**Product:** a short 12OU open rack for Open Rack version 1 servers, with its own 12 V supply

**Who and why**
- Laboratories and small server rooms that want a few Open Rack servers without a full-height rack.

**Must hold**
- 10 OU of servers, delivered for two 1OU and four 2OU units, rearranged without tools.
- A 12 V supply and one 19-inch 1U switch of up to 12 kg.
- Up to 60 kg per server, 300 kg in all.

**Must fit**
- Servers: 537 wide, 46.5 high at 48 pitch; opening 538 to 540; latch windows 14 x 18 every 24; stop 787.5 behind the latch edge.
- Server clips: on the centre line and 180 either side. Each takes two 3 mm bars, 17 between centres, negative 2.5 ahead, and needs up to 50 N to push on.
- Power modules: 69 x 40, 12 V, 2.4 kW.
- Site cord: 230/400 V three-phase, 32 A, 15 mm thick, latching plug.

**Targets**
- 10 kW with one module failed; up to 350 A from any one clip position.
- 600 wide like its neighbours, and able to join them; at most 1200 deep, 800 high and 100 kg empty.
- Rolls loaded, stays upright at 10 degrees, then stands firm and level on a floor 5 mm out.
- Servers, modules and power monitor come out of the front, without tools, while the rest runs. Mains fuses change by hand from the rear.
- Network cables run at the front, clear of the servers. Power state is reported through an RJ45 port.
- Air passes front to back, driven by the equipment's fans.
- Fingers cannot reach mains parts. A 50 N tug on the cord must not reach its plug.
- Dry indoor rooms.

**Business**
- 500 a year; factory cost €1,800 without modules, servers or switch.
- We are a sheet-metal cabinet maker. Tooling money covers one small plastic mould, and two people assemble each rack.

The designer's answer:

**Thirty millimetres a side**

The width settles the frame first. 600 outside and a 539 opening leave 30.5 mm a side for structure, latch windows, server supports and network cables. A bolted frame of 30 mm profile would fit, but half a millimetre would remain for the strip that carries the windows. So the uprights are folded sheet, and the windows are cut in the uprights themselves.

Each side has three. A front post, 195 deep and open towards the bay, is the cable channel. Behind it stands a front column with 24 latch windows, and further back a rear column with the stops. The stops are arches lanced from the column's own metal, 787.5 behind the latch edge. That puts a server's back 8.5 mm short of the negative bars. Uprights and roof are 2 mm steel; the base is 3 mm, because wheels and feet load it at points. At 3 mm the roof alone would gain about 5 kg, and no such load there asks for it.

**Order of the levels**

Servers take levels 1 to 10, the supply level 11 and the switch level 12. With the supply at the bottom, every server would stand 48 mm higher, and the rack must stay upright while it rolls. The switch also sits where the cable channels end.

**Supports that move without tools**

A screwed angle would be cheapest, but it needs a screwdriver. I use a rail that hooks into the columns. Its thickness is nearly given: 48 less 1.2 leaves 46.8 for a 46.5 server, while 1.5 mm sheet would leave no play at all.

A flat 1.2 mm ledge would fold, so the sheet runs on up, outward and down beside the bay, 21.2 mm high overall. An open section like that twists easily. It is therefore held against twist at both ends, by a stub and a stay in front and by a heel and two tabs behind. A toe stands on the sill of a latch window and takes the load when a server is drawn forward. A spring catch only keeps the rail from sliding out. I rate a pair at 700 N. Spread evenly, 350 N on a rail over 550 mm gives 350 x 550 / 8 = 24,000 N·mm, about 38 MPa in the section.

The switch gets a tray on a seventh pair of rails. Thirteen pressed ribs stiffen its floor, and two leaf latches hold it in the front columns' windows.

**Six modules, 1,200 amps**

Five modules with one failed give 9.6 kW, which is short. Six leave 12 kW. Six bays at 71.7 pitch take 430 mm of a 533 mm shelf, and the power monitor fits beside them. At full output and 95% efficiency the cord carries 14,400 / 0.95 / 690 = 22 A a phase, within its 32 A.

Full output is 1,200 A, so each of the three bar pairs is made for 400 A. The clip fixes a bar's thickness at 3 mm, and I choose 40 mm depth: 118 mm² with its bevelled edge, 3.4 A/mm², or 3.8 at an insulator's screw hole.

Between modules and bars I consider cable. 120 mm² of copper is 12.4 mm across before insulation, and six such cables would have to leave a shelf 44 mm high over the mains wiring. Flat copper is better. Two 40 x 4 collectors gather the modules' current, and six 30 x 4 links carry it back over the top server to the bars. The links are coated with epoxy except at their joints.

The mains wires run under a polycarbonate barrier and the copper over it. The mains fuses stand at the end of a box that reaches back to the servers' rear, so a hand can turn their caps from the aisle. The cord is clamped to a bar between two of the covers over the link joints.

**Bare bars, open back**

A full-width rear panel would shield the bars but choke the servers. Each pair gets its own 36 mm cage instead, which leaves 431 of the 539 mm free. On the positive side the cage wall reaches 2 mm past the foremost bar, so a flat object laid across the whole cage can't bridge the two. On the negative side it ends 12 mm short, because the brake's punch needs room inside the channel. An object narrower than the cage can still bridge the bars, so those behind an empty level need a guard, which isn't in the model yet.

14.4 kW at 15 K rise needs 14,400 / (1.2 x 1,005 x 15) = 0.80 m³/s, about 3.9 m/s through the free area behind ten levels.

**Rolling and standing**

Wheels at the corners would leave no room for feet. With castors 185 mm either side of the middle, the worst contact, a swivel turned inward, is at 165. Even with all the mass at roof height, 10 degrees moves it only 710 x tan 10° = 125 mm, so the castors may stand inboard. The corners take M10 feet, which screw down up to 8 mm past the floor and lift the wheels. Notches in the skirt let a spanner reach their lock nuts.

**What the shop makes**

Five hundred racks suit laser, turret punch and brake rather than press dies. The columns, the cages and the parts with pressed forms go to the turret punch, the other steel sheets to the laser. Most bends have an inside radius of one thickness. The columns have tabs that enter slots in base and roof, so they space themselves for welding. The frame is powder coated after welding; shelf, rails and tray are galvanised sheet and need no paint indoors. Bars and collectors are sawn from stock, drilled and nickel plated. The one mould goes to the insulators between the bars: nine a rack, 4,500 a year. Spring parts are 301 stainless.

Castors, feet, inlet, fuse holders, module connectors, terminal block and fasteners are bought.

**Assembly**

Channels and foot gussets, with their nuts, are welded to the base, then the uprights, front header and roof. After coating come castors and feet. Each bar pair is screwed to its insulators and into its cage on the bench, and the cage goes in from behind. Cross bar, rear header and shelf supports follow. The shelf is wired on the bench, slid in from the front and bolted to the bars; covers close the joints, and two of them take the cord bar. Rails, monitor and tray go in last, by hand.

**Check**

The model that follows still lacks the three changes this text asks for, and it can't be released without them all.

- Width: met, 600 nominal. A plate turned level joins the next rack 2.5 mm away.
- Depth: met, 1,073 over the screw heads.
- Height: met, 713 over the roof screws, 721 with the feet fully down.
- Mass: estimated at 87 kg; to be weighed.
- 300 kg of equipment: met at the wheels. With a 100 kg rack, 400 / 4 = 100 kg on each on average, and about 115 on the rear ones. If an uneven floor leaves it on two diagonal wheels, each carries 400 / 2 = 200 kg, 50 more than a 150 kg castor may. So the castors are rated at 250 kg each, a low type as server cabinets have, 80 mm high. The columns load the base 100 mm outside the castors; its bending there isn't shown and has to be worked out.
- 60 kg servers: 589 N, within the 700 N rating. That rests on even bending alone; twist, and a server drawn forward, have to be worked out and tested. The clearance under them is missed: I expect a ledge's free edge to sink about half a millimetre, and a 46.5 server has 0.3 mm over it. A heavy unit directly above may touch it. That is the price of fitting a rail into the 48 pitch. The ledge can't be thicker, so the rest of the rail must be made stiffer, until the free edge sinks less than 0.3 mm under a 60 kg server. That has to be worked out and tested.
- Server fit: met unloaded, with a 539 opening, 46.8 high, and 14 x 18 windows every 24; missed under a 60 kg unit. After welding, the opening is to be measured against 538 to 540.
- Clip push: met. 50 N halfway up a 610 mm cage gives 50 x 610 / 4 = 7,600 N·mm, under 10 MPa.
- Module fit: met, 70.7 x 40.7 clear for 69 x 40.
- 12 kg switch: 118 N against a tray rating of 150 N; to be tested.
- 10 kW with one module failed: met, 12 kW.
- 350 A at one clip position: not shown. The bars and links are sized for 400 by current density alone; their heating, and that of the joints and the collectors, has to be calculated and tested. Protection of a pair against overload: missed. The pairs have no fuses of their own; the modules limit only the total, 1,200 A, and the user must share out the load. An overloaded pair could overheat, so each needs a fuse in its positive link, one that carries 350 A and opens before the copper gets too hot. Its type, and room for it over the top server, have to be worked out.
- 10 degrees: met, 125 against 165 mm.
- Floor 5 mm out: met, 8 mm.
- Removal from the front without tools: met for modules and monitor. Missed for a 46.5 server under a heavy unit, whose ledge may sink onto it and make it drag. Removing the whole shelf needs tools and the mains off.
- Rearranging without tools: met, with finger catches and a seat every 24 mm.
- Mains fuses by hand from the rear: met, the caps stand 66 mm in, in a gap 122 wide.
- Front cables and RJ45 port: met, the channels lie outside the 539 opening.
- Airflow: path open; temperatures to be tested.
- Mains out of reach: vents are 5 mm squares and the bought parts are touch-proof; to be tested.
- Cord tug: the cord bar holds 50 N at about 100 MPa; the clamp's grip on the cord is to be tested. At 100 N the bar would near the yield of this sheet.
- Cost: not costed; parts and the two assemblers' hours must be added up against €1,800 before release. Folded sheet, stock copper bar and a single mould serve it.

design.py (build123d, millimetres) builds the pieces and their assembly, and ends with product, the parts list, where each made piece names the folder of its shop programs. Its other words: bodies: what moves as one, the first standing still; joins: how the copies of a body hold; joints: a tree, each at 0 in the pose drawn; after: joints that move first; holds_by: the pair that keeps a setting, or hand, or load; flexible: thin and springy; stops: copies that meet at the end of a range; rolls: how it runs on the floor; cables: drawn only; order: each copy with the way it comes from, and how far; show: about six seconds of the product at work; along: threaded on before the wire is fixed; limbs: a latch, tab or flap that bends as part of its piece; carries: the load of its use; yearly: how many are made in a year; spec: the ratings, loads, sizes and flows of such a product; tools: tool points with their payload. Part 1 of 3:

FILE: design.py
"""12OU open rack with three 12 V busbar pairs, a six-bay power shelf and a switch tray."""

from math import radians, sin, tan

from build123d import *


LEFT, RIGHT = SIDES = (-1, 1)
THIN, SHEET, PLATE = 1, 2, 3  # steel gauges, bent at a radius of one thickness unless another is given

# Frame
WIDTH, DEPTH, HEIGHT = 600, 1067, 710
BAY, OU = 539, 48  # Open Rack: clear width and pitch
POST = (WIDTH - BAY) / 2
DECK, SKIRT, SKIRT_RETURN = 98, 59, 14
DECK_HOLE, DECK_HOLES = 30, [(s * 130, y) for y in (30, DEPTH - 30) for s in SIDES]
TALL = HEIGHT - SHEET - DECK  # from deck to roof
LIP, FASCIA, HEADER, COLUMN_R = 20, 34, 31, 1
FRONT_Y, FRONT_DEEP, REAR_Y, BACK_Y = 195, 35, 780, 1058  # faces of the columns
LIP_RAMP = 20  # degrees: the posts' lips turn away from the bay, and press a passing latch in
RAMP, RAMP_ANGLE = 6.5, 25  # the rear columns' front corner leads gear in
COLUMN_TAB_X, COLUMN_TAB = 15, 6  # tabs in slots of deck and roof space the columns for welding
COLUMN_TABS = [(s * (BAY / 2 + COLUMN_TAB_X), y) for y in (FRONT_Y + FRONT_DEEP - SHEET / 2, REAR_Y + SHEET / 2) for s in SIDES]
WINDOW, WINDOW_Y, WINDOW_Z = (14, 18), 7, 2  # Open Rack latch window; its middle is this far over a ledge
STOP_Y = FRONT_Y + WINDOW_Y + 787.5  # Open Rack: latch to rear stop
STOP_LONG, STOP_WIDE, STOP_HIGH = 33, 12, 6
REAR_WINDOW_Y, REAR_HOLE_Y = 850, 905
ROOF_HOLES = [(x, y) for y, xs in ((677, (-165, 165)), (860, (-201, -100.5, 0, 100.5, 201)), (942, (-182, 182)), (1000, (-29, 29))) for x in xs]
BRACE_X, BRACE_LONG = 285, 584  # screws and length of cross bar and rear header
BAR_Z, BAR_HIGH, BAR_THICK, BAR_HOLE = 387, 9, 6, 4.5
REAR_HEADER_Z, REAR_HEADER_SCREWS = HEIGHT - SHEET - FASCIA / 2, (-6, 6)
BAYING_X, BAYING_Z, BAYING_PITCH, BAYING_PLATE = 286, (229, 662), 30.5, (52, 21)  # a plate turned level holds the next rack 2.5 away
NUT_FLANGE = 1
EARTH_AT = (-BAY / 2, 1030, 640)
BRACE_Z = (BAR_Z, *[REAR_HEADER_Z + z for z in REAR_HEADER_SCREWS])

# Castors and feet
CASTOR_X, SWIVEL_Y = 185, 125
FIXED_Y = DEPTH - SWIVEL_Y
CASTOR_H, WHEEL_D, WHEEL_W, TRAIL = 80, 63, 50, 20
CASTOR_PLATE, CASTOR_BOLTS, FORK_W, AXLE = (90, 116), (70, 96), 62, 10
CHANNEL_W, CHANNEL_NOTCH = 104, (18, 55)  # notched under the deck's holes
FOOT_IN, FOOT_D, FOOT_H, FOOT_STUD, FOOT_PITCH = 24, 31, 23, 45, 1.5
GUSSET_Z, GUSSET_T, FOOT_NUT = 60, 5, 8  # the nut is under its gusset, so the load presses it on
SPANNER_Y, SPANNER_Z = (12, 72), 56  # openings in the side skirts, at the lock nuts
FEET = [(s * (WIDTH / 2 - FOOT_IN), y) for y in (FOOT_IN, DEPTH - FOOT_IN) for s in SIDES]
FOOT_LIFT = (23.5, 8.5, 8.5, 8.5)  # how far each is screwed up off the floor
FOOT_JACK = FOOT_H + FOOT_STUD - GUSSET_Z  # how far a foot lifts the castors, with its nut still full

# Rails: x from the column's inner face, y from the front column's face, z from the ledge
RAIL_T = 1.2  # leaves 46.8 for a 1OU server
RAIL_LEVELS = (1, 2, 3, 5, 7, 9, 12)
LEDGE, LEDGE_NOSE, RAIL_WALL, RAIL_HIGH = 27.5, 3, 7.25, 20
BUMP_D, BUMP_H, BUMP_Y, BUMP_Z, BUMP_PITCH = 2, 2.5, 57, 9.5, 70
TAB_Z, TAB_HIGH, TAB_LONG, TAB_LEAD = 5, 11, 5, 1.5
SLOT_W, SLOTS_X = 2.5, (22.75, 27.25)  # in the rear column; the outer one takes the rail's outer tab and its catch
SEAT, STUB, RAIL_SLIDE, RAIL_LIFT = 9, 6, 5.5, 6  # a window round the front column's rear corner takes a stub of the rail
TOE_Y, TOE_OUT = 13, 6  # the rail's tip stands on the sill of a latch window
STAY_X, STAY_LEAD = (10, 15), 1.5  # the rail's top runs on into a notch of the front column, which keeps it from twisting
HEEL_X, HEEL_LONG = (-12, 2.5), 18  # the ledge runs on into a slot in the rear column's ramp, which bears it next to the load
PAWL_T, PAWL_R, PAWL_L, PAWL_RIVETS = 0.8, 3.2, 90, [(y, 5.5) for y in (-84, -72)]  # from the rear column's face and a tab's underside
FINGER, FINGER_SLIT, BARB, PAD_Y, PAD_W, PAD_PROUD = (70, 3), 2.5, 1.5, (-23.5, -6), 12, 1.5
RAIL_LEGS = (RAIL_WALL + RAIL_T / 2, SLOTS_X[1] + PAWL_T / 2)
PLAY, END_PLAY = 0.3, 0.8  # within one cut piece, and across several bends or pieces

# Busbars and cages
PAIRS = (-180, 0, 180)
BAR_SCREWS = (-BRACE_X, *PAIRS, BRACE_X)
BUS_T, BUS_APART, BUS_Y, BUS_LEAD = 3, 17, 1000.5, 2.5  # Open Rack 1 busbar pair; minus leads
BUS_W, BUS_Z, BUS_LONG, BEVEL, BEVEL_ANGLE = 40, 104, 525, 1, 30
CAGE_W, CAGE_DEEP, CAGE_FOOT, CAGE_TAB, CAGE_RELIEF = 36, 48, 14.5, 24, 4
CAGE_SHIELD = 62
CAGE_FOOT_SCREW, CAGE_TOP_SCREW = (25.5, -27), (8.5, -13)
CAGE_FEET, CAGE_TOPS = ([(p + s * x, BACK_Y + y) for p in PAIRS for s in SIDES] for x, y in (CAGE_FOOT_SCREW, CAGE_TOP_SCREW))
VENT, VENT_PITCH, VENT_COLUMNS = 3.8, (4.15, 4.8), 7
VENT_ZONES = ((107, 7), (207.5, 33), (490, 14))  # lowest hole, rows
INSULATOR_Z, INSULATOR = (170.5, 451.5, 599), (32, 34, 60)
WALL, DRAFT, BOSS, PILOT, PILOT_DEEP = 2.5, 1, 7, 2.8, 11
BUS_SCREW_Y, BUS_SCREW_Z, BACK_SCREW_Z = -26, (15, -5), (-14, 14)
JOINT_Y, JOINT_Z, JOINT_END, JOINT_SPAN, JOINT_SLOT = 1011.5, (588, 608), 1022, (579, 621), (10, 9)
GUARD_W, GUARD_DEEP, GUARD_Z, GUARD_HIGH, GUARD_SCREWS = 58, 65, 575, 85, (640, 652)
TOOTHED = 0.8  # thickness of the washers that bite through the paint and earth a piece
CORD_BAR_Z, CORD_TAB, CORD_SCREW, CORD_D = (630, 659), (44, 28), (14.5, -18), 15  # holds the site's cord between two guards


def level(n):
    """Height of the ledge under level n."""
    return DECK + RAIL_T + OU * (n - 1)


# Power shelf: y from its front, z from its underside
SUPPORT_LEDGE, SUPPORT_H = 49, 44
SUPPORT_Z = level(11) - RAIL_T
SHELF_Y, SHELF_Z = FRONT_Y + 1, SUPPORT_Z + SHEET
SHELF_W, SHELF_L, SHELF_H = 533, 650, 43.7  # Open Rack 1 power shelf
SUPPORT_STUDS, STUD_SLOT = [(y, level(11) + z) for y in (220.5, 805) for z in (11, 35)], (6.5, 4.5)  # the rear ones in slots
SHELF_SCREW, SHELF_STOP = (252, 12), 20  # x and z, in a stop tab of this width and height
BAY_PITCH, BAY_DEEP, MOUTH, LID_L = 71.7, 546, 220, 516  # bays for modules of 69 x 40
BAYS = [(i - 2.5) * BAY_PITCH for i in range(6)]
DIVIDERS = [(i - 3) * BAY_PITCH for i in range(7)]
DIVIDER_SPAN, DIVIDER_FLANGE, DIVIDER_TAB, DIVIDER_TAB_PITCH, CATCH_Z, CATCH = (2, 555), (10, 531), 12, 165, 16, 7
DIMPLE_X, DIMPLE_Y, DIMPLE_D, DIMPLE_H = 21.5, 10, 2, 0.8
BAY_PINS = [(b + x, y) for x, y in ((0, 534), (-22, 505)) for b in BAYS]  # a stop, and a key that only the groove under a module passes
CONNECTOR, CONNECTOR_Z, CONTACT_X, CONTACT_Z, CONNECTOR_SCREW = (60, 12, 13.5), 24, (9, 24), 30, (24, 34.5)
BACKPLANE_NOTCH = 3
MAINS_X, MAINS_Z, EARTH_PIN, SLEEVE = (10, 18, 26), 10, 14, 9  # earth, phase and neutral
TAIL_X, TAIL_W, TAIL_T, TAIL_Z, TAIL_NUT, TAIL_SCREW_Y = 10, 14, 3, {-1: 25, 1: 16}, 6, 8  # by pole
COLLECTOR_W, COLLECTOR_T, COLLECTOR_Y, COLLECTOR_Z = 40, 4, {-1: 558, 1: 602}, {-1: 28, 1: 22}  # by pole
COLLECTOR_TOP = {pole: z + COLLECTOR_T for pole, z in COLLECTOR_Z.items()}
SPACER_D, SPACER_X = 10, (DIVIDERS[1], DIVIDERS[-2])  # insulators under the collectors
SPACERS = [(x, COLLECTOR_Y[s] + TAIL_SCREW_Y) for s in SIDES for x in SPACER_X]
LINK_T, LINK_W, LINK_X, LINK_Y, LINK_BOLTS = 4, 30, 33, 16, ((25.5, 28), (40.5, 28))
LINK_STEP_Y, LINK_STEP, LINK_BEND, LINK_Z = 660, 15, (712, 747), (4, 41)  # it steps up behind the wall, so that its web clears the server below
LINK_WINDOWS = [(p + s * LINK_X, COLLECTOR_TOP[s] + LINK_T / 2) for s in SIDES for p in PAIRS]
COLLECTOR_X = (BAYS[0], PAIRS[-1] + LINK_X + LINK_W / 2)
BARRIER_T, BARRIER_W, BARRIER_Y, BARRIER_Z = 0.8, 464, (556, 647), 14  # the mains wires run under it
BARRIER_SCREWS = [(x, y) for y in (564, 642) for x in (-210, 0, 210)]
GROMMET_GAP, GROMMET_WALL, GROMMET_LIP = 4, 2, 1.5
INLET_X, INLET_Z, INLET_CUT, INLET_SCREW, INLET_PITCH = -90, 9, (52, 9), (32, 9), 10
BLOCK_AT, BLOCK, BLOCK_STUD, BLOCK_ROWS, BLOCK_PITCH = (-248.5, 602), (29, 64, 21), 38, (5, 11), 8  # shares out earth and neutral
BOX_X, BOX_W, BOX_L, BOX_Z, BOX_FLANGE = 90, 70, 135, 4, 12  # brings the mains fuses back to the aisle
BOX_SCREW, BOX_TOP_SCREW, BOX_WIRES = (41, 10.5), (28.5, 60), 44
FUSE_D, FUSE_FLAT, FUSE_DEEP = 12, 5.3, 30
BOX_FUSES, CONTROLLER_FUSE = [(x, z) for x in (-21, 0, 21) for z in (15.5, 32.5)], (252, 32)  # one for each bay, and the controller's
SHELF_VENT, SHELF_VENT_PITCH, SHELF_VENT_Z, SHELF_VENT_GRID = 5, 6, 7.5, (79, 6)
COVER_SCREW, COVER_REAR_SCREW, COVER_TAB = (258, 590), (INLET_X, 35), 16
SHELF_EARTH, SHELF_BOND = (-175, 636), (-205, 12)  # studs in the floor and in the rear wall
RINGS = {4: (9.5, 1, 8.3, 13.5, 6.7), 5: (8, 0.75, 7, 10, 4.3), 6: (12, 1, 13, 13.5, 6.7)}  # terminals: ring, thickness, and the sleeve's start, length and diameter

# Controller: x from the middle of its bay, z from the shelf's floor
CARRIER_X = (MOUTH + SHELF_W / 2 - THIN) / 2
CARRIER_W, CARRIER_L, CARRIER_H, CARRIER_T, FACE_H = 44.9, 150, 39.5, 1.5, 41.4
STANDOFF_H, STANDOFFS = 6, [(s * 14, y) for y in (29, 135) for s in SIDES]
BOARD_T, BOARD_W, BOARD_Y, TONGUE = 1.6, 39, 3.6, (20, 8)
BOARD_TOP = STANDOFF_H + BOARD_T
JACK_X, JACK = 9.3, (16, 21.3, 13.5)
JACK_PEG, JACK_LUG = (11.43, 10.95, 3.25), (15.5, 14, 1.63)  # span, y and diameter of their holes
LAMP_X, LAMP_Y, LAMP_Z = (-9.75, -4.55), 6, 15.5
HANDLE_X, HANDLE_Z, HANDLE_SPAN, HANDLE_OUT, HANDLE_D, HANDLE_R = -17.5, 8.5, 26, 20, 4, 6
HANDLE_THREAD, HANDLE_TAP, HANDLE_DRILL, HANDLE_CORE = 2, 5, 7, 1.6
CLIP_T, CLIP_R = 0.8, 3.2  # lets go at about 5 N
CLIP_X, CLIP_W, CLIP_TIP, CLIP_FIN, CLIP_RIVETS = -0.75, 8, -9, (8, 18), (44, 52)
CLIP_Z = THIN + CARRIER_H - CARRIER_T  # from the shelf's underside
SOCKET_END, SOCKET_SCREWS = CARRIER_L + 18, [(-6, y) for y in (155, 163)]
SOCKET_STOPS = [(CARRIER_X + s * 8, SOCKET_END + 4.2 / 2) for s in SIDES]  # they take the push when the controller goes home

# Switch tray: y from the brackets' face, z from its underside
TRAY_Y, TRAY_W, TRAY_H, TRAY_T, TRAY_FLANGE = FRONT_Y - 1, 537, OU - 3.3, 1.5, 11  # Open Rack 1OU
RIB, RIB_H, RIB_Y = (500, 20), 2, [24 + 60 * i for i in range(13)]  # they stiffen the floor, and the switch lies on them
SWITCH_X, EIA_HOLES, EIA_Z = -16.4, 465.1, [9.5 + 15.875 * i for i in range(3)]  # 19-inch 1U
EAR_EDGE, EAR_HIGH, EAR_TOP = 6.7, 46.8, {LEFT: 10, RIGHT: 37}
OVAL_AT, OVAL, OVAL_ANGLE = (242, 21), (30, 16), 80
LEAF, LEAF_R, LATCH_Z, LATCH_W, LATCH_STUDS = 0.6, 2.4, 11, 10, (46, 56)
THUMB_Y, THUMB, THUMB_FLARE = -2, (13, 18), 25  # the tab slants, and rides over the post
FIN_Y, FIN_L, FIN_OUT = FRONT_Y + WINDOW_Y + END_PLAY - TRAY_Y, 12, 4.5

MIN, MID, MAX = Align.MIN, Align.CENTER, Align.MAX
CUT = Mode.SUBTRACT


def bent(t, *points, r=None):
    """Section of bent sheet. The points run along one face, with the metal on their left."""
    face = [Vector(p) for p in points]
    left = [Vector(0, 0, 1).cross(b - a).normalized() for a, b in zip(face, face[1:])]
    back = [p + (u + v) * t / (1 + u.dot(v)) for p, u, v in zip(face, left[:1] + left, left + left[-1:])]
    with BuildSketch() as section:
        Polygon(*face, *reversed(back), align=None)
        for a, b, u, v in zip(face[1:], back[1:], left, left[1:]):
            inside, outside = (b, a) if u.cross(v).Z > 0 else (a, b)
            for corner, radius in ((inside, r or t), (outside, (r or t) + t)):
                fillet(section.vertices().sort_by_distance(corner)[0], radius)
    return section.sketch


def ahead(point, long, angle):
    """The point that lies so far on, at an angle to the x axis."""
    return Vector(point) + Vector(long, 0).rotate(Axis.Z, angle)


def block(x, y, z, mode=Mode.ADD):
    """A box between two values on each axis."""
    with Locations(tuple(sum(span) / 2 for span in (x, y, z))):
        Box(*[abs(b - a) for a, b in (x, y, z)], mode=mode)


def pierce(plane, shape, points, depth):
    """Cuts a hole (a diameter, a length and width, or a sketch) at each point, along the plane's normal."""
    with BuildSketch(plane) as holes:
        with Locations(*points):
            add(shape) if isinstance(shape, Sketch) else Rectangle(*shape) if isinstance(shape, tuple) else Circle(shape / 2)
    extrude(holes.sketch, amount=depth, dir=plane.z_dir, mode=CUT)


def emboss(plane, points, d, high, t):
    """Dimples that rise from the sheet's face in the plane; d is their flat top."""
    for depth, mode in ((0, Mode.ADD), (t, CUT)):
        with Locations(*[plane.offset(-depth) * Pos(*point) for point in points]):
            Cone(d / 2 + high, d / 2, high, align=(MID, MID, MIN), mode=mode)


def across(y):
    """The x-z plane at y; its normal points to the front."""
    return Plane.XZ.offset(-y)


def mirrored(half):
    """The corners of a symmetric outline, from those of its right half."""
    return half + [(-u, v) for u, v in reversed(half)]


def pair(point, middle=0):
    """A point and its mirror image."""
    return [(middle + s * point[0], point[1]) for s in SIDES]


def handed(part, side):
    return part if side == RIGHT else part.mirror(Plane.YZ)


def halves(first, last):
    """Heights over the deck of the ledges, every half OU."""
    return [level(n / 2) - DECK for n in range(int(2 * first), int(2 * last) + 1)]


SEATS = halves(1, 10.5) + halves(12, 12)  # where a rail can go


# ---------------------------------------------------------------- frame
def make_base():
    x, bend = WIDTH / 2, 2 * PLATE
    with BuildPart() as base:
        with BuildSketch(across(0)):
            add(bent(PLATE, (x - SKIRT_RETURN, -SKIRT), (x, -SKIRT), (x, 0), (-x, 0), (-x, -SKIRT), (SKIRT_RETURN - x, -SKIRT)))
        extrude(amount=-DEPTH)
        for y in (0, DEPTH - bend):
            block((-x, x), (y, y + bend), (-bend, 0), CUT)
        with BuildSketch(Plane.YZ):
            add(bent(PLATE, (DEPTH, -2 * bend), (DEPTH, 0), (0, 0), (0, -2 * bend)))
        extrude(amount=x - bend, both=True)
        with BuildSketch(across(PLATE), across(DEPTH)):  # the end flanges close in between the sides
            edge, toe, step = x - PLATE - 1, x - SKIRT_RETURN - 0.5, PLATE + 0.5 - SKIRT
            Polygon(*mirrored([(toe, -SKIRT), (toe, step), (edge - 2.5, step), (edge, step + 2.5), (edge, -bend)]), align=None)
        extrude(amount=PLATE)
        for s in SIDES:
            for y in (SPANNER_Y, [DEPTH - y for y in SPANNER_Y]):
                block((s * x, s * (x - SKIRT_RETURN)), y, (-SKIRT, SPANNER_Z - DECK), CUT)
        pierce(Plane.XY, DECK_HOLE, DECK_HOLES, -PLATE)
        pierce(Plane.XY, (COLUMN_TAB + PLAY, SHEET + PLAY), COLUMN_TABS, -PLATE)
        pierce(Plane.XY, (TOE_OUT + 2, WINDOW[0]), pair((BAY / 2 + TOE_OUT / 2, FRONT_Y + WINDOW_Y + WINDOW[0] / 2)), -PLATE)  # for the lowest rails' toes
        pierce(Plane.XY, 5.4, CAGE_FEET, -PLATE)
    return base.part


def castor_holes(y):
    return [(i * CASTOR_BOLTS[0] / 2, y + j * CASTOR_BOLTS[1] / 2) for j in SIDES for i in SIDES]


def make_castor_channel():
    x, high = CHANNEL_W / 2, DECK - PLATE - CASTOR_H
    with BuildPart() as channel:
        with BuildSketch(across(PLATE)):
            add(bent(PLATE, (-x, high), (-x, 0), (x, 0), (x, high)))
        extrude(amount=2 * PLATE - DEPTH)
        chamfer(channel.edges().filter_by(Axis.X).group_by(Axis.Z)[-1], PLATE)  # clears the base's bends
        for y in ((0, CHANNEL_NOTCH[1]), (DEPTH - CHANNEL_NOTCH[1], DEPTH)):
            block((-x, CHANNEL_NOTCH[0] - x), y, (0, high), CUT)
        pierce(Plane.XY, 9, castor_holes(SWIVEL_Y) + castor_holes(FIXED_Y), PLATE)
    return channel.part


def make_gusset():
    with BuildPart() as gusset:
        Box(2 * (FOOT_IN - PLATE), 2 * (FOOT_IN - PLATE), GUSSET_T, align=(MID, MID, MIN))
        Hole(11 / 2)
    return gusset.part


def make_post(side):
    corner = (2 * SHEET * (1 - tan(radians(45 + LIP_RAMP / 2))), 0)  # its bend just reaches the bay
    with BuildPart() as post:
        with BuildSketch():
            add(bent(SHEET, ahead(corner, LIP, 90 - LIP_RAMP), corner, (POST, 0), (POST, FRONT_Y), (POST - LIP, FRONT_Y)))
        extrude(amount=TALL)
        block((POST - SHEET, POST), (POST - SHEET, FRONT_Y - POST + SHEET), (0, 3 * SHEET), CUT)
        with BuildSketch(across(POST)):  # the foot
            add(bent(SHEET, (POST - LIP, 0), (POST, 0), (POST, LIP)))
        extrude(amount=2 * POST - FRONT_Y)
        pierce(across(0), 9, [(BAYING_X - BAY / 2, z + s * BAYING_PITCH / 2 - DECK) for z in BAYING_Z for s in SIDES], -SHEET)
        ties = [(FRONT_Y / 2 + s * 10, level(n) - DECK) for n in range(2, 13, 2) for s in SIDES]
        pierce(Plane.YZ.offset(POST), (4, 12), ties, -SHEET)
    return handed(post.part, side)


def column_tabs(y):
    block((COLUMN_TAB_X - COLUMN_TAB / 2, COLUMN_TAB_X + COLUMN_TAB / 2), (y, y + SHEET), (-SHEET, TALL + SHEET))

def make_front_column(side):
    with BuildPart() as column:
        with BuildSketch():
            add(bent(SHEET, (POST, FRONT_DEEP), (0, FRONT_DEEP), (0, 0), (POST, 0), r=COLUMN_R))
        extrude(amount=TALL)
        pierce(Plane.YZ, WINDOW, [(WINDOW_Y + WINDOW[0] / 2, z + WINDOW_Z) for z in halves(1, 12.5)], SHEET)
        column_tabs(FRONT_DEEP - SHEET)
        high = RAIL_T + STUB + RAIL_LIFT + 0.5
        # a load presses a rail's stub outward and its stay inward, so the play is on the other sides; the stay comes in over the next seat's sill
        pierce(Plane.YZ, (SEAT, high), [(FRONT_DEEP - SEAT / 2, z - RAIL_T + high / 2) for z in SEATS], RAIL_WALL + RAIL_T)
        x0, x1 = STAY_X[0], STAY_X[1] + END_PLAY
        floor, sill, top = RAIL_HIGH - RAIL_T - END_PLAY, OU / 2 - RAIL_T, RAIL_HIGH + RAIL_LIFT + 0.5
        with BuildSketch(across(FRONT_DEEP)):
            with Locations(*[(0, z) for z in SEATS]):
                Polygon((0, sill), (x0 - STAY_LEAD, sill), (x0, sill - STAY_LEAD), (x0, floor), (x1, floor), (x1, top), (0, top), align=None)
        extrude(amount=SEAT, mode=CUT)
        pierce(Plane.YZ, 4.5, [(y - FRONT_Y, z - DECK) for y, z in SUPPORT_STUDS if y < REAR_Y], SHEET)
    return handed(column.part, side)

def make_rear_column(side):
    deep, corner, slot = BACK_Y - REAR_Y, (RAMP, 0), SlotOverall(*STUD_SLOT)
    with BuildPart() as column:
        with BuildSketch():
            add(bent(SHEET, (POST, deep), (0, deep), (0, RAMP / tan(radians(RAMP_ANGLE))), corner, (POST, 0), r=COLUMN_R))
        extrude(amount=TALL)
        column_tabs(0)
        # a load presses a rail's inner tab down and its outer tab up, so the play is on the other sides; the inner slot runs on through the bend
        with BuildSketch(*[Plane.XY.offset(z + TAB_Z) for z in halves(1, 12.5)]):
            edge, x = ahead(corner, TAB_LONG, 90 + RAMP_ANGLE), RAIL_LEGS[0] + SLOT_W / 2
            Polygon(ahead(edge, -SHEET, RAMP_ANGLE), (0, -SHEET), (x, -SHEET), (x, 2 * SHEET), ahead(edge, 2 * SHEET, RAMP_ANGLE), align=None)
        extrude(amount=TAB_HIGH + END_PLAY, mode=CUT)
        with BuildSketch(*[Plane.XY.offset(z - RAIL_T) for z in SEATS]):  # for the rails' heels
            edge, y = ahead(corner, TAB_LONG + SLOT_W, 90 + RAMP_ANGLE), HEEL_LONG + END_PLAY
            Polygon(ahead(edge, -SHEET, RAMP_ANGLE), ahead(edge, 2 * SHEET, RAMP_ANGLE), (2 * SHEET, y), (-SHEET, y), align=None)
        extrude(amount=RAIL_T + RAIL_LIFT + 0.5, mode=CUT)
        pierce(across(0), (SLOT_W, TAB_HIGH + END_PLAY), [(x, z + TAB_Z + (TAB_HIGH - END_PLAY) / 2) for x in SLOTS_X for z in halves(1, 12.5)], -SHEET)
        pierce(Plane.YZ, WINDOW, [(REAR_WINDOW_Y - REAR_Y, z + WINDOW_Z) for z in halves(1.5, 12.5)], SHEET)
        pierce(Plane.YZ, 5, [(REAR_HOLE_Y - REAR_Y, z + WINDOW_Z) for z in halves(1.5, 12.5)], SHEET)
        pierce(Plane.YZ, slot, [(y - REAR_Y, z - DECK) for y, z in SUPPORT_STUDS if y > REAR_Y], SHEET)
        pierce(across(deep), 5, [(BRACE_X - BAY / 2, z - DECK) for z in BRACE_Z], SHEET)
        for x, mode in ((0, Mode.ADD), (SHEET, CUT)):  # lanced stops
            with BuildSketch(across(STOP_Y - REAR_Y)):
                with Locations(*[(x, z + WINDOW_Z) for z in halves(2, 12)[::2]]):
                    Trapezoid(STOP_LONG + (SHEET - 2 * x) * tan(radians(45 / 2)), STOP_HIGH, 45, rotation=90, align=(MID, MIN))
            extrude(amount=-STOP_WIDE, mode=mode)
    return handed(column.part, side)


def make_roof():
    x, front, bend = WIDTH / 2 - SHEET, BAY / 2 - 0.5, 2 * SHEET
    start, end = FRONT_Y + FRONT_DEEP + SHEET, REAR_Y - SHEET
    with BuildPart() as roof:
        block((-x, x), (0, DEPTH), (-SHEET, 0))
        block((-front - SHEET, front + SHEET), (0, bend + SHEET), (-SHEET, 0), CUT)
        with BuildSketch(Plane.YZ):
            add(bent(SHEET, (LIP, 0), (0, 0), (0, -FASCIA), (LIP, -FASCIA)))
        extrude(amount=front, both=True)
        for s in SIDES:
            block((s * x, s * (x - bend - SHEET)), (start - SHEET, end + SHEET), (-SHEET, 0), CUT)
        with BuildSketch(across(start)):
            add(bent(SHEET, (x, -FASCIA), (x, 0), (-x, 0), (-x, -FASCIA)))
        extrude(amount=start - end)
        pierce(Plane.XY, 7.5, ROOF_HOLES, -SHEET)
        pierce(Plane.XY, 5.5, CAGE_TOPS, -SHEET)
        pierce(Plane.XY, (COLUMN_TAB + PLAY, SHEET + PLAY), COLUMN_TABS, -SHEET)
    return roof.part


def make_front_header():
    with BuildPart() as header:
        with BuildSketch(Plane.YZ):
            add(bent(SHEET, (0, 0), (0, -HEADER), (FRONT_DEEP, -HEADER), (FRONT_DEEP, 0)))
        extrude(amount=BAY / 2, both=True)
    return header.part


def make_rear_header():
    y, z = DEPTH - BACK_Y, FASCIA / 2
    with BuildPart() as header:
        with BuildSketch(Plane.YZ):
            add(bent(SHEET, (y, z), (0, z), (0, -z), (y, -z)))
        extrude(amount=BRACE_LONG / 2, both=True)
        pierce(across(0), 4.5, [(s * BRACE_X, z) for s in SIDES for z in REAR_HEADER_SCREWS], -SHEET)
    return header.part


def make_cross_bar():
    with BuildPart() as bar:
        Box(BRACE_LONG, BAR_THICK, BAR_HIGH, align=(MID, MIN, MID))
        pierce(across(0), BAR_HOLE, [(x, 0) for x in BAR_SCREWS], -BAR_THICK)
    return bar.part


def make_baying_plate():
    with BuildPart() as plate:
        with BuildSketch():
            SlotOverall(*BAYING_PLATE, rotation=90)
            with GridLocations(0, BAYING_PITCH, 1, 2):
                Circle(6.6 / 2, mode=CUT)
        extrude(amount=SHEET)
    return plate.part


def make_rail(side):
    t, rear = RAIL_T, REAR_Y - FRONT_Y
    inner, outer = RAIL_LEGS[0] + t / 2, RAIL_LEGS[1] - t / 2
    start, end, tip = FRONT_DEEP + RAIL_SLIDE + 0.5, rear - 0.5, rear + TAB_LONG
    nose, edge, stub, behind = TOE_Y + 2 * t, WINDOW_Y + WINDOW[0] - END_PLAY, start - SEAT, SHEET + END_PLAY
    with BuildPart() as rail:
        with BuildSketch(across(start)):
            add(bent(t, (-LEDGE, -t), (inner, -t), (inner, RAIL_HIGH - t), (outer, RAIL_HIGH - t), (outer, TAB_Z)))
        extrude(amount=start - end)
        with BuildSketch(across(stub)):  # it lies in the front column's seat
            add(bent(t, (-LEDGE, -t), (inner, -t), (inner, STUB)))
        extrude(amount=-SEAT)
        block(STAY_X, (stub, start), (RAIL_HIGH - t, RAIL_HIGH))
        block(HEEL_X, (end, rear + HEEL_LONG), (-t, 0))
        with BuildSketch():  # the ledge runs on, and hooks behind the latch window's edge
            Polygon((-LEDGE, nose + LEDGE_NOSE), (LEDGE_NOSE - LEDGE, nose), (TOE_OUT, nose), (TOE_OUT, edge + 4), (behind, edge + 4), (behind, edge),
                    (-0.5, edge), (-0.5, stub), (-LEDGE, stub), align=None)
        extrude(amount=-t)
        with BuildSketch(Plane.YZ.offset(PLAY)):  # toe
            add(bent(t, (edge, 0), (TOE_Y, 0), (TOE_Y, WINDOW_Z - WINDOW[1] / 2)))
        extrude(amount=TOE_OUT - PLAY)
        with BuildSketch(*[Plane.YZ.offset(x) for x in RAIL_LEGS]) as tabs:  # rear tabs
            with Locations((end, TAB_Z)):
                Rectangle(tip - end, TAB_HIGH, align=(MIN, MIN))
            chamfer(tabs.vertices().group_by(Axis.X)[-1], TAB_LEAD)
        extrude(amount=t / 2, both=True)
        block((outer - PAD_W - 2, outer + t), (rear + PAD_Y[0] - 1.5, rear + PAD_Y[1] + 1.5), (TAB_Z + TAB_HIGH - 1, RAIL_HIGH), CUT)  # for the catch's pad
        pierce(Plane.YZ.offset(outer), 2.1, [(rear + y, TAB_Z + z) for y, z in PAWL_RIVETS], t)
        emboss(Plane.ZY.offset(-RAIL_WALL), [(BUMP_Z, BUMP_Y + i * BUMP_PITCH) for i in range(8)], BUMP_D, BUMP_H, t)
    return handed(rail.part, side)


def make_rail_catch(side):
    (long, high), hook, top = FINGER, SHEET + PLAY, RAIL_HIGH + PAD_PROUD - TAB_Z
    low = TAB_HIGH - high
    with BuildPart() as catch:
        with BuildSketch(Plane.YZ):
            Polygon((-PAWL_L, 0), (-2, 0), (-2, low), (TAB_LONG, low), (TAB_LONG, TAB_HIGH - 1), (hook + 0.5, TAB_HIGH + BARB), (hook, TAB_HIGH + BARB),
                    (hook, TAB_HIGH), (-PAWL_L, TAB_HIGH), align=None)
            with Locations((TAB_LONG, low - FINGER_SLIT / 2)):  # the arm under the slit stops the finger
                SlotOverall(2 * long, FINGER_SLIT, mode=CUT)
            with Locations(*PAWL_RIVETS):
                Circle(2.1 / 2, mode=CUT)
        extrude(amount=-PAWL_T)
        with BuildSketch(across(PAD_Y[1])):
            add(bent(PAWL_T, (0, low), (0, top), (-PAD_W, top), r=PAWL_R))
        extrude(amount=PAD_Y[1] - PAD_Y[0])
    return handed(catch.part, side)


# ---------------------------------------------------------------- busbars
def vents():
    """Staggered columns of holes in the cage's back."""
    columns = range(-(VENT_COLUMNS // 2), VENT_COLUMNS // 2 + 1)
    return [(i * VENT_PITCH[0], z - DECK + (j + (i + 1) % 2 / 2) * VENT_PITCH[1]) for z, rows in VENT_ZONES for i in columns for j in range(rows)]


def make_cage():
    x, flat = CAGE_W / 2, CAGE_W / 2 - 2 * THIN
    with BuildPart() as cage:
        with BuildSketch(Plane.XY.offset(CAGE_RELIEF)):
            add(bent(THIN, (x, -CAGE_SHIELD), (x, 0), (-x, 0), (-x, -CAGE_DEEP)))
        extrude(amount=TALL - 2 * CAGE_RELIEF)
        block((2 - flat, flat - 2), (-THIN, 0), (0, CAGE_RELIEF))
        with BuildSketch(across(-CAGE_RELIEF)):  # feet
            add(bent(THIN, (x - THIN, 2 * CAGE_RELIEF), (x - THIN, 0), (x + CAGE_FOOT, 0)))
            mirror(about=Plane.YZ)
        extrude(amount=CAGE_DEEP - CAGE_RELIEF)
        with BuildSketch(Plane.YZ):  # top tab
            add(bent(THIN, (0, TALL - 2 * CAGE_RELIEF), (0, TALL), (-CAGE_TAB, TALL)))
        extrude(amount=flat - THIN, both=True)
        block((-x, x), (-CAGE_SHIELD, JOINT_END - BACK_Y), (JOINT_SPAN[0] - DECK, JOINT_SPAN[1] - DECK), CUT)  # room for the link bolts
        pierce(across(0), 5.4, [(0, z - DECK) for z in (BAR_Z, *GUARD_SCREWS)], THIN)
        pierce(across(0), VENT, vents() + [(0, z + dz - DECK) for z in INSULATOR_Z for dz in BACK_SCREW_Z], THIN)
        pierce(Plane.XY, 4.5, pair(CAGE_FOOT_SCREW), THIN)
        pierce(Plane.XY.offset(TALL), 6.4, pair(CAGE_TOP_SCREW), -THIN)
    return cage.part


def make_joint_guard():
    x = GUARD_W / 2
    with BuildPart() as guard:
        with BuildSketch():
            add(bent(THIN, (x, -GUARD_DEEP), (x, THIN), (-x, THIN), (-x, -GUARD_DEEP)))
        extrude(amount=GUARD_HIGH)
        pierce(across(0), 4.5, [(0, z - GUARD_Z) for z in GUARD_SCREWS], -THIN)
        pierce(across(0), 9, [(0, INSULATOR_Z[-1] + z - GUARD_Z) for z in BACK_SCREW_Z], -THIN)
    return guard.part


def make_cord_bar():
    (low, high), (wide, deep), x = CORD_BAR_Z, CORD_TAB, (PAIRS[1] - PAIRS[0]) / 2
    with BuildPart() as bar:
        block((-x - 10, x + 10), (-SHEET, 0), (2 * SHEET, high - low))
        with BuildSketch(Plane.YZ):
            add(bent(SHEET, (-deep, 0), (0, 0), (0, high - low)))
        extrude(amount=wide / 2, both=True)
        pierce(across(0), 5.5, [(s * x, z - low) for s in SIDES for z in GUARD_SCREWS], SHEET)
        pierce(Plane.XY, 6.4, [CORD_SCREW], SHEET)
    return bar.part


def bus_front(pole):
    return BUS_Y - (BUS_LEAD if pole < 0 else 0)


def bus_holes(pole):
    """y, z and diameter: for the insulators' screws, and for the clinch nuts that take a link."""
    screws = [(BACK_Y - THIN + BUS_SCREW_Y, z + pole * dz, 4) for z in INSULATOR_Z for dz in BUS_SCREW_Z]
    return [(y - bus_front(pole), z - BUS_Z, d) for y, z, d in screws + [(JOINT_Y, z, 8.7) for z in JOINT_Z]]


def bus_section():
    """With a knife edge for the servers' clips."""
    return mirrored([(BUS_T / 2 - BEVEL, 0), (BUS_T / 2, BEVEL / tan(radians(BEVEL_ANGLE))), (BUS_T / 2, BUS_W)])


def make_busbar(pole):
    with BuildPart() as bar:
        with BuildSketch():
            Polygon(*bus_section(), align=None)
        extrude(amount=BUS_LONG)
        for y, z, d in bus_holes(pole):
            pierce(Plane.YZ.offset(-BUS_T / 2), d, [(y, z)], BUS_T)
    return bar.part


def make_insulator():
    wide, deep, high = INSULATOR
    half = (BUS_APART - BUS_T) / 2
    bosses = [(BUS_SCREW_Y, s * z) for z in BUS_SCREW_Z for s in SIDES]
    with BuildPart() as insulator:
        with BuildSketch(Plane.YZ):  # the spacer between the bars
            RectangleRounded(2 * deep, high, 3)
        extrude(amount=half, both=True, taper=DRAFT)
        with BuildSketch(Plane.YZ):  # back flange
            Rectangle(2 * WALL + 1, high)
        extrude(amount=wide / 2, both=True, taper=DRAFT)
        split(bisect_by=across(0))
        for s in SIDES:  # cored from both sides
            with BuildSketch(Plane.YZ.offset(s * WALL / 2)) as core:
                with Locations((-deep / 2 - 0.25, 0)):
                    RectangleRounded(deep - 2 * WALL - 0.5, high - 2 * WALL, 1)
            extrude(amount=half, dir=(s, 0, 0), taper=-DRAFT, mode=CUT)
        with BuildSketch(Plane.YZ):
            with Locations(*bosses):
                Circle(BOSS / 2)
        extrude(amount=half, both=True, taper=DRAFT)
        with Locations(*[(0, -PILOT_DEEP, z) for z in BACK_SCREW_Z]):
            Cylinder(BOSS / 2, PILOT_DEEP, rotation=(-90, 0, 0), align=(MID, MID, MIN))
            Sphere(BOSS / 2)
        fillet(insulator.faces().filter_by(Axis.X).filter_by(lambda f: abs(f.center().X) < WALL).edges(), 0.8)
        pierce(Plane.YZ.offset(-half), PILOT, bosses, 2 * half)
        with BuildSketch(across(0)):
            with Locations(*[(0, z) for z in BACK_SCREW_Z]):
                Circle(PILOT / 2 + 0.1)
        extrude(amount=PILOT_DEEP, taper=DRAFT / 2, mode=CUT)
    return insulator.part


# ---------------------------------------------------------------- power shelf
def make_support(side):
    stop = SHELF_SCREW[0] - BAY / 2
    with BuildPart() as support:
        with BuildSketch(across(0)):
            add(bent(SHEET, (-SUPPORT_LEDGE, 0), (0, 0), (0, SUPPORT_H)))
        extrude(amount=SHEET - SHELF_L)
        with BuildSketch(Plane.YZ.offset(stop)):  # the shelf is screwed against this tab
            add(bent(SHEET, (SHELF_L - LIP, 0), (SHELF_L + SHEET, 0), (SHELF_L + SHEET, SHEET + SHELF_STOP)))
        extrude(amount=SHELF_STOP / 2, both=True)
        pierce(Plane.YZ, 4, [(y - SHELF_Y, z - SUPPORT_Z) for y, z in SUPPORT_STUDS], -SHEET)
        pierce(across(SHELF_L), 5, [(stop, SHEET + SHELF_SCREW[1])], -SHEET)
    return handed(support.part, side)


def divider_tabs():
    return [(i - 1.5) * DIVIDER_TAB_PITCH for i in range(4)]


DIVIDER_Y = sum(DIVIDER_SPAN) / 2
REAR_SCREWS = [*pair(INLET_SCREW, INLET_X), *pair(BOX_SCREW, BOX_X), COVER_REAR_SCREW]
TOP_SCREWS = pair(COVER_SCREW) + pair((BOX_TOP_SCREW[0], SHELF_L + BOX_TOP_SCREW[1]), BOX_X)
BLOCK_STUDS = [(BLOCK_AT[0], BLOCK_AT[1] + s * BLOCK_STUD) for s in SIDES]
GROMMETS = [(*place, LINK_W) for place in LINK_WINDOWS] + [(BOX_X, BOX_SCREW[1], BOX_WIRES)]  # x, z and clear width


def rear_vents():
    """A grid over the rear wall, except where something is fixed to it."""
    taken = [(x, z, wide + 4 * GROMMET_WALL, GROMMET_GAP + 4 * GROMMET_WALL) for x, z, wide in GROMMETS]
    taken += [(INLET_X, INLET_Z, INLET_CUT[0] + 4, INLET_CUT[1] + 4), *[(x, z, 11, 11) for x, z in (*REAR_SCREWS, SHELF_BOND)]]
    columns, rows = SHELF_VENT_GRID
    grid = [((i - columns // 2) * SHELF_VENT_PITCH, SHELF_VENT_Z + j * SHELF_VENT_PITCH) for i in range(columns) for j in range(rows)]
    return [(u, v) for u, v in grid if all(2 * abs(u - x) >= wide + SHELF_VENT or 2 * abs(v - z) >= high + SHELF_VENT for x, z, wide, high in taken)]


def fuse_hole():
    """Its flat keeps a holder from turning."""
    with BuildSketch() as hole:
        Circle(FUSE_D / 2 + 0.1)
        with Locations((FUSE_FLAT + 0.1, 0)):
            Rectangle(FUSE_D, FUSE_D, align=(MIN, MID), mode=CUT)
    return hole.sketch

def make_shelf_pan():
    x, top, bend, jamb = SHELF_W / 2, SHELF_H - THIN, 2 * THIN, DIVIDERS[-1] - THIN / 2
    with BuildPart() as pan:
        with BuildSketch(across(bend)):
            add(bent(THIN, (-x, top), (-x, 0), (x, 0), (x, top)))
        extrude(amount=2 * bend - SHELF_L)
        for start, end in ((bend + THIN - x, -jamb), (jamb, MOUTH)):  # blank face, and the jamb beside the controller
            with BuildSketch(Plane.YZ.offset(start)):
                add(bent(THIN, (0, top), (0, 0), (LIP, 0)))
            extrude(amount=end - start)
        block((-x, -MOUTH), (0, THIN), (2 * bend, top))
        block((-x, 5.5 - x), (0, THIN), (17, 26), CUT)
        block((-MOUTH - 0.5, 2 - MOUTH), (0, THIN), (CATCH_Z - CATCH / 2, 31), CUT)
        pierce(across(0), (CATCH, CATCH), [(-jamb, CATCH_Z), (jamb - 1, CATCH_Z)], -THIN)
        y, tab = COVER_SCREW[1], COVER_TAB / 2
        block((-x, x), (y - tab - THIN, y + tab + THIN), (top - bend - THIN, top), CUT)
        with BuildSketch(across(y)):  # tabs for the cover
            add(bent(THIN, (x, top - LIP), (x, top), (COVER_SCREW[0] - 5, top)))
            mirror(about=Plane.YZ)
        extrude(amount=tab, both=True)
        with BuildSketch(Plane.YZ):  # rear wall
            add(bent(THIN, (SHELF_L - LIP, 0), (SHELF_L, 0), (SHELF_L, top)))
        extrude(amount=x - bend - THIN, both=True)
        rear = across(SHELF_L)
        pierce(rear, (COVER_TAB + bend, bend), [(COVER_REAR_SCREW[0], top)], THIN)  # clears the bend of the cover's ear
        for u, z, wide in GROMMETS:
            pierce(rear, (wide + 2 * GROMMET_WALL, GROMMET_GAP + 2 * GROMMET_WALL), [(u, z)], THIN)
        pierce(rear, INLET_CUT, [(INLET_X, INLET_Z)], THIN)
        pierce(rear, fuse_hole(), [CONTROLLER_FUSE], THIN)
        pierce(rear, 4.2, REAR_SCREWS, THIN)
        pierce(rear, 5.4, pair(SHELF_SCREW), THIN)
        pierce(rear, 4, [SHELF_BOND], THIN)
        pierce(Plane.XY.offset(top), 4.2, pair(COVER_SCREW), -THIN)
        pierce(Plane.XY, (THIN + PLAY, DIVIDER_TAB + PLAY), [(u, DIVIDER_Y + v) for u in (*DIVIDERS, MOUTH - THIN / 2) for v in divider_tabs()], THIN)
        pierce(Plane.XY, 4.2, SOCKET_STOPS + BAY_PINS + BARRIER_SCREWS, THIN)
        pierce(Plane.XY, 4, [SHELF_EARTH, *SPACERS], THIN)
        pierce(Plane.XY, 3, BLOCK_STUDS, THIN)
        pierce(rear, (SHELF_VENT, SHELF_VENT), rear_vents(), THIN)
    return pan.part

def make_divider():
    top, y, (flange, end) = SHELF_H - THIN, DIVIDER_SPAN[1] - DIVIDER_Y, DIVIDER_FLANGE
    with BuildPart() as divider:
        with BuildSketch(across(0)):
            add(bent(THIN, (THIN / 2, THIN), (THIN / 2, top), (THIN / 2 - flange, top)))
        extrude(amount=y, both=True)
        with Locations(*[(0, v, 0) for v in divider_tabs()]):
            Box(THIN, DIVIDER_TAB, THIN, align=(MID, MID, MIN))
        pierce(Plane.YZ.offset(-THIN), (CATCH, CATCH), [(CATCH / 2 - y, CATCH_Z), (2.5 * CATCH - y, CATCH_Z)], 2 * THIN)  # for a module's latch
        block((-flange, THIN), (end - DIVIDER_Y, y), (top - 2 * THIN, top), CUT)  # the backplane drops into a notch
        block((-THIN, THIN), (BAY_DEEP - 0.1 - DIVIDER_Y, BAY_DEEP + SHEET + 0.1 - DIVIDER_Y), (CONNECTOR_Z + BACKPLANE_NOTCH, top), CUT)
    return divider.part


def make_shelf_lid():
    x = SHELF_W / 2 - THIN / 2
    with BuildPart() as lid:
        block((-x, x), (0, LID_L), (SHELF_H - THIN, SHELF_H))
        top = Plane.XY.offset(SHELF_H)
        pierce(top, 3.8, [(CARRIER_X + u, y) for u, y in SOCKET_SCREWS], -THIN)
        fin = (CARRIER_X + CLIP_X + CLIP_W / 2 + CLIP_R + CLIP_T / 2, sum(CLIP_FIN) / 2)
        pierce(top, (2.5, CLIP_FIN[1] - CLIP_FIN[0] + 2 * END_PLAY), [fin], -THIN)
        dimples = [(DIMPLE_Y, b + s * DIMPLE_X) for b in BAYS for s in SIDES]  # they steady the modules
        emboss(Plane.YX.offset(THIN - SHELF_H), dimples, DIMPLE_D, DIMPLE_H, THIN)
    return lid.part


def make_backplane():  # carries the six connectors; the air passes under it
    x, tails = DIVIDERS[-1] + 3.2, TAIL_X + TAIL_W / 2 + 2
    with BuildPart() as backplane:
        block((-x, x), (0, SHEET), (CONNECTOR_Z, SHELF_H - THIN))
        pierce(across(0), (SHEET, 2 * BACKPLANE_NOTCH), [(u, CONNECTOR_Z) for u in DIVIDERS], -SHEET)
        for b in BAYS:
            block((b - tails, b + tails), (0, SHEET), (CONNECTOR_Z, COLLECTOR_Z[-1] + 2), CUT)
        pierce(across(0), 3.4, [place for b in BAYS for place in pair(CONNECTOR_SCREW, b)], -SHEET)
    return backplane.part


def make_shelf_cover():  # a tongue of it closes the fuse box
    x, (ear, z), sheet = SHELF_W / 2, COVER_REAR_SCREW, (SHELF_H - THIN, SHELF_H)
    with BuildPart() as cover:
        block((-x, x), (LID_L + 0.5 - SHELF_L, 0), sheet)
        block((BOX_X - BOX_W / 2, BOX_X + BOX_W / 2), (0, BOX_L), sheet)
        block((ear - COVER_TAB / 2 - THIN, ear + COVER_TAB / 2 + THIN), (-2 * THIN, 0), sheet, CUT)
        with BuildSketch(Plane.YZ.offset(ear)):
            add(bent(THIN, (THIN, z - 5), (THIN, SHELF_H), (-LIP, SHELF_H)))
        extrude(amount=COVER_TAB / 2, both=True)
        pierce(across(0), 3.4, [COVER_REAR_SCREW], -THIN)
        pierce(Plane.XY.offset(SHELF_H), 3.8, [(u, y - SHELF_L) for u, y in TOP_SCREWS], -THIN)
    return cover.part


def make_fuse_box():
    x, top, bend = BOX_W / 2, SHELF_H - THIN, 2 * THIN
    with BuildPart() as box:
        with BuildSketch(across(bend)):
            add(bent(THIN, (BOX_FLANGE - x, top), (-x, top), (-x, BOX_Z), (x, BOX_Z), (x, top), (x - BOX_FLANGE, top)))
        extrude(amount=2 * bend - BOX_L)
        with BuildSketch(Plane.YZ):
            add(bent(THIN, (BOX_L - LIP, BOX_Z), (BOX_L, BOX_Z), (BOX_L, top)))
        extrude(amount=x - bend - THIN, both=True)
        block((-x, x), (BOX_L - THIN, BOX_L), (BOX_Z + 2 * bend, top))
        with BuildSketch(Plane.XY.offset(BOX_SCREW[1])):  # ears
            add(bent(THIN, (x + BOX_FLANGE, THIN), (x, THIN), (x, LIP)))
            mirror(about=Plane.YZ)
        extrude(amount=4, both=True)
        pierce(across(0), 3.4, pair(BOX_SCREW), -THIN)
        pierce(across(BOX_L), fuse_hole(), BOX_FUSES, THIN)
        pierce(Plane.XY.offset(top), 4.2, pair(BOX_TOP_SCREW), -THIN)
        holes = [(LIP + i * SHELF_VENT_PITCH, SHELF_VENT_Z + j * SHELF_VENT_PITCH) for i in range(12) for j in range(2, 5)]
        pierce(Plane.YZ.offset(-x), (SHELF_VENT, SHELF_VENT), holes, BOX_W)
    return box.part


def make_barrier():  # one lies between the mains wires and the copper, and one is stuck under the cover
    with BuildPart() as barrier:
        block((-BARRIER_W / 2, BARRIER_W / 2), BARRIER_Y, (0, BARRIER_T))
        pierce(Plane.XY, 3.6, BARRIER_SCREWS, BARRIER_T)
        pierce(Plane.XY, SPACER_D + 0.6, SPACERS, BARRIER_T)
    return barrier.part


def collector_holes():
    """x, y and diameter: for the connectors' tails, the insulators, and the clinch nuts that take the links."""
    return [(b + TAIL_X, TAIL_SCREW_Y, 5.5) for b in BAYS] + [(x, TAIL_SCREW_Y, 5) for x in SPACER_X] + [(p + x, y, 8.7) for p in PAIRS for x, y in LINK_BOLTS]


def make_collector():  # the minus one is turned over
    with BuildPart() as collector:
        block(COLLECTOR_X, (0, COLLECTOR_W), (-COLLECTOR_T / 2, COLLECTOR_T / 2))
        for x, y, d in collector_holes():
            pierce(Plane.XY.offset(-COLLECTOR_T / 2), d, [(x, y)], COLLECTOR_T)
    return collector.part


def make_link(pole):
    """From the top of a collector to the outer face of a busbar; insulated except at its two joints."""
    y0, z0, web = SHELF_Y + COLLECTOR_Y[pole], SHELF_Z + COLLECTOR_TOP[pole], (BUS_APART + BUS_T) / 2
    knee, start, end = (y - COLLECTOR_Y[pole] for y in (LINK_STEP_Y, *LINK_BEND))
    low, top = (z - COLLECTOR_TOP[pole] for z in LINK_Z)
    shoulder = ahead((knee, 0), (top - LINK_T) / sin(radians(LINK_STEP)), LINK_STEP)
    slot = SlotOverall(*JOINT_SLOT)  # takes up the scatter between shelf and cage
    with BuildPart() as link:
        with BuildSketch(Plane.YZ.offset(LINK_X)):
            add(bent(LINK_T, (LINK_Y, 0), (knee, 0), shoulder, (end, shoulder.Y)))
        extrude(amount=LINK_W / 2, both=True)
        with BuildSketch(across(start)):
            add(bent(LINK_T, (LINK_X, top), (web, top), (web, low)))
        extrude(amount=start - end)
        with BuildSketch(Plane.YZ.offset(web)):  # it widens only behind the servers
            neck, clear, tip, (foot, head) = top - 2 * LINK_T, STOP_Y + 1 - y0, JOINT_END - y0, (z - z0 for z in JOINT_SPAN)
            Polygon((end, low), (clear, low), (clear + 8, foot), (tip, foot), (tip, head), (clear + 8, head), (clear, neck), (end, neck), align=None)
        extrude(amount=LINK_T)
        pierce(Plane.XY, 6.6, LINK_BOLTS, LINK_T)
        pierce(Plane.YZ.offset(web), slot, [(JOINT_Y - y0, z - z0) for z in JOINT_Z], LINK_T)
    return handed(link.part, pole)


# ---------------------------------------------------------------- controller
def make_carrier():
    x, t, bend = CARRIER_W / 2, CARRIER_T, 2 * CARRIER_T
    with BuildPart() as carrier:
        with BuildSketch(across(bend)):
            add(bent(t, (-x, 12), (-x, 0), (x, 0), (x, CARRIER_H), (CLIP_X - CLIP_W / 2 - 1, CARRIER_H)))
        extrude(amount=bend - CARRIER_L)
        for span in ((0, CLIP_RIVETS[0] - 4), (CLIP_RIVETS[1] + 6, CARRIER_L)):  # only an arm of the top stays, for the latch
            block((-x, x), span, (CARRIER_H - bend, CARRIER_H), CUT)
        with BuildSketch(Plane.YZ):
            add(bent(t, (0, FACE_H), (0, 0), (LIP, 0)))
        extrude(amount=x - bend - t, both=True)
        block((-x, x), (0, t), (bend, FACE_H))
        block((CLIP_X - CLIP_W / 2 - 0.5, CLIP_X + CLIP_W / 2 + 0.5), (0, t), (30, FACE_H), CUT)
        pierce(across(0), (JACK[0] + 2 * PLAY, JACK[2] + 2 * PLAY), [(JACK_X, BOARD_TOP + JACK[2] / 2)], -t)
        pierce(across(0), 3.3, [(u, LAMP_Z) for u in LAMP_X], -t)
        pierce(across(0), 2.4, [(HANDLE_X, HANDLE_Z), (HANDLE_X, HANDLE_Z + HANDLE_SPAN)], -t)
        pierce(Plane.XY, 4.2, STANDOFFS, t)
        pierce(Plane.XY.offset(CARRIER_H), 2.1, [(CLIP_X, y) for y in CLIP_RIVETS], -t)
    return carrier.part


def board_outline():
    return mirrored([(BOARD_W / 2, BOARD_Y), (BOARD_W / 2, CARRIER_L - 1), (TONGUE[0] / 2, CARRIER_L - 1), (TONGUE[0] / 2, CARRIER_L + TONGUE[1])])


def make_board():
    with BuildPart() as board:
        with BuildSketch():
            Polygon(*board_outline(), align=None)
            fillet(vertices(), 1)
        extrude(amount=BOARD_T)
        pierce(Plane.XY, 3.2, STANDOFFS, BOARD_T)
        for span, y, d in (JACK_PEG, JACK_LUG):
            pierce(Plane.XY, d, [(JACK_X + s * span / 2, y) for s in SIDES], BOARD_T)
    return board.part


def make_handle():
    with BuildPart() as handle:
        with BuildLine(Plane.YZ) as path:
            FilletPolyline((0, 0), (-HANDLE_OUT, 0), (-HANDLE_OUT, HANDLE_SPAN), (0, HANDLE_SPAN), radius=HANDLE_R)
        with BuildSketch(across(0)):
            Circle(HANDLE_D / 2)
        sweep(path=path.wire())
        for d, deep in ((HANDLE_THREAD, HANDLE_TAP), (HANDLE_CORE, HANDLE_DRILL)):
            pierce(across(0), d, [(0, 0), (0, HANDLE_SPAN)], deep)
    return handle.part


def make_controller_latch():
    """A leaf under the carrier's arm, with a fin that catches in the shelf's lid."""
    x, rise, (catch, heel) = CLIP_W / 2, SHELF_H + 0.5 - CLIP_Z, CLIP_FIN
    fin = x + CLIP_R + CLIP_T
    with BuildPart() as latch:
        with BuildSketch(Plane.YZ):
            add(bent(CLIP_T, (CLIP_TIP, rise), (CLIP_TIP, -CLIP_T), (CLIP_RIVETS[1] + 4, -CLIP_T), r=CLIP_R))
        extrude(amount=x, both=True)
        with BuildSketch(across(catch)):
            add(bent(CLIP_T, (0, -CLIP_T), (fin, -CLIP_T), (fin, rise), r=CLIP_R))
        extrude(amount=catch - heel)
        with BuildSketch(Plane.YZ):  # lead-in
            Polygon((catch + 2, rise), (heel, CLIP_R + PLAY), (heel, rise), align=None)
        extrude(amount=fin, mode=CUT)
        pierce(Plane.XY, 2.1, [(0, y) for y in CLIP_RIVETS], -CLIP_T)
    return latch.part
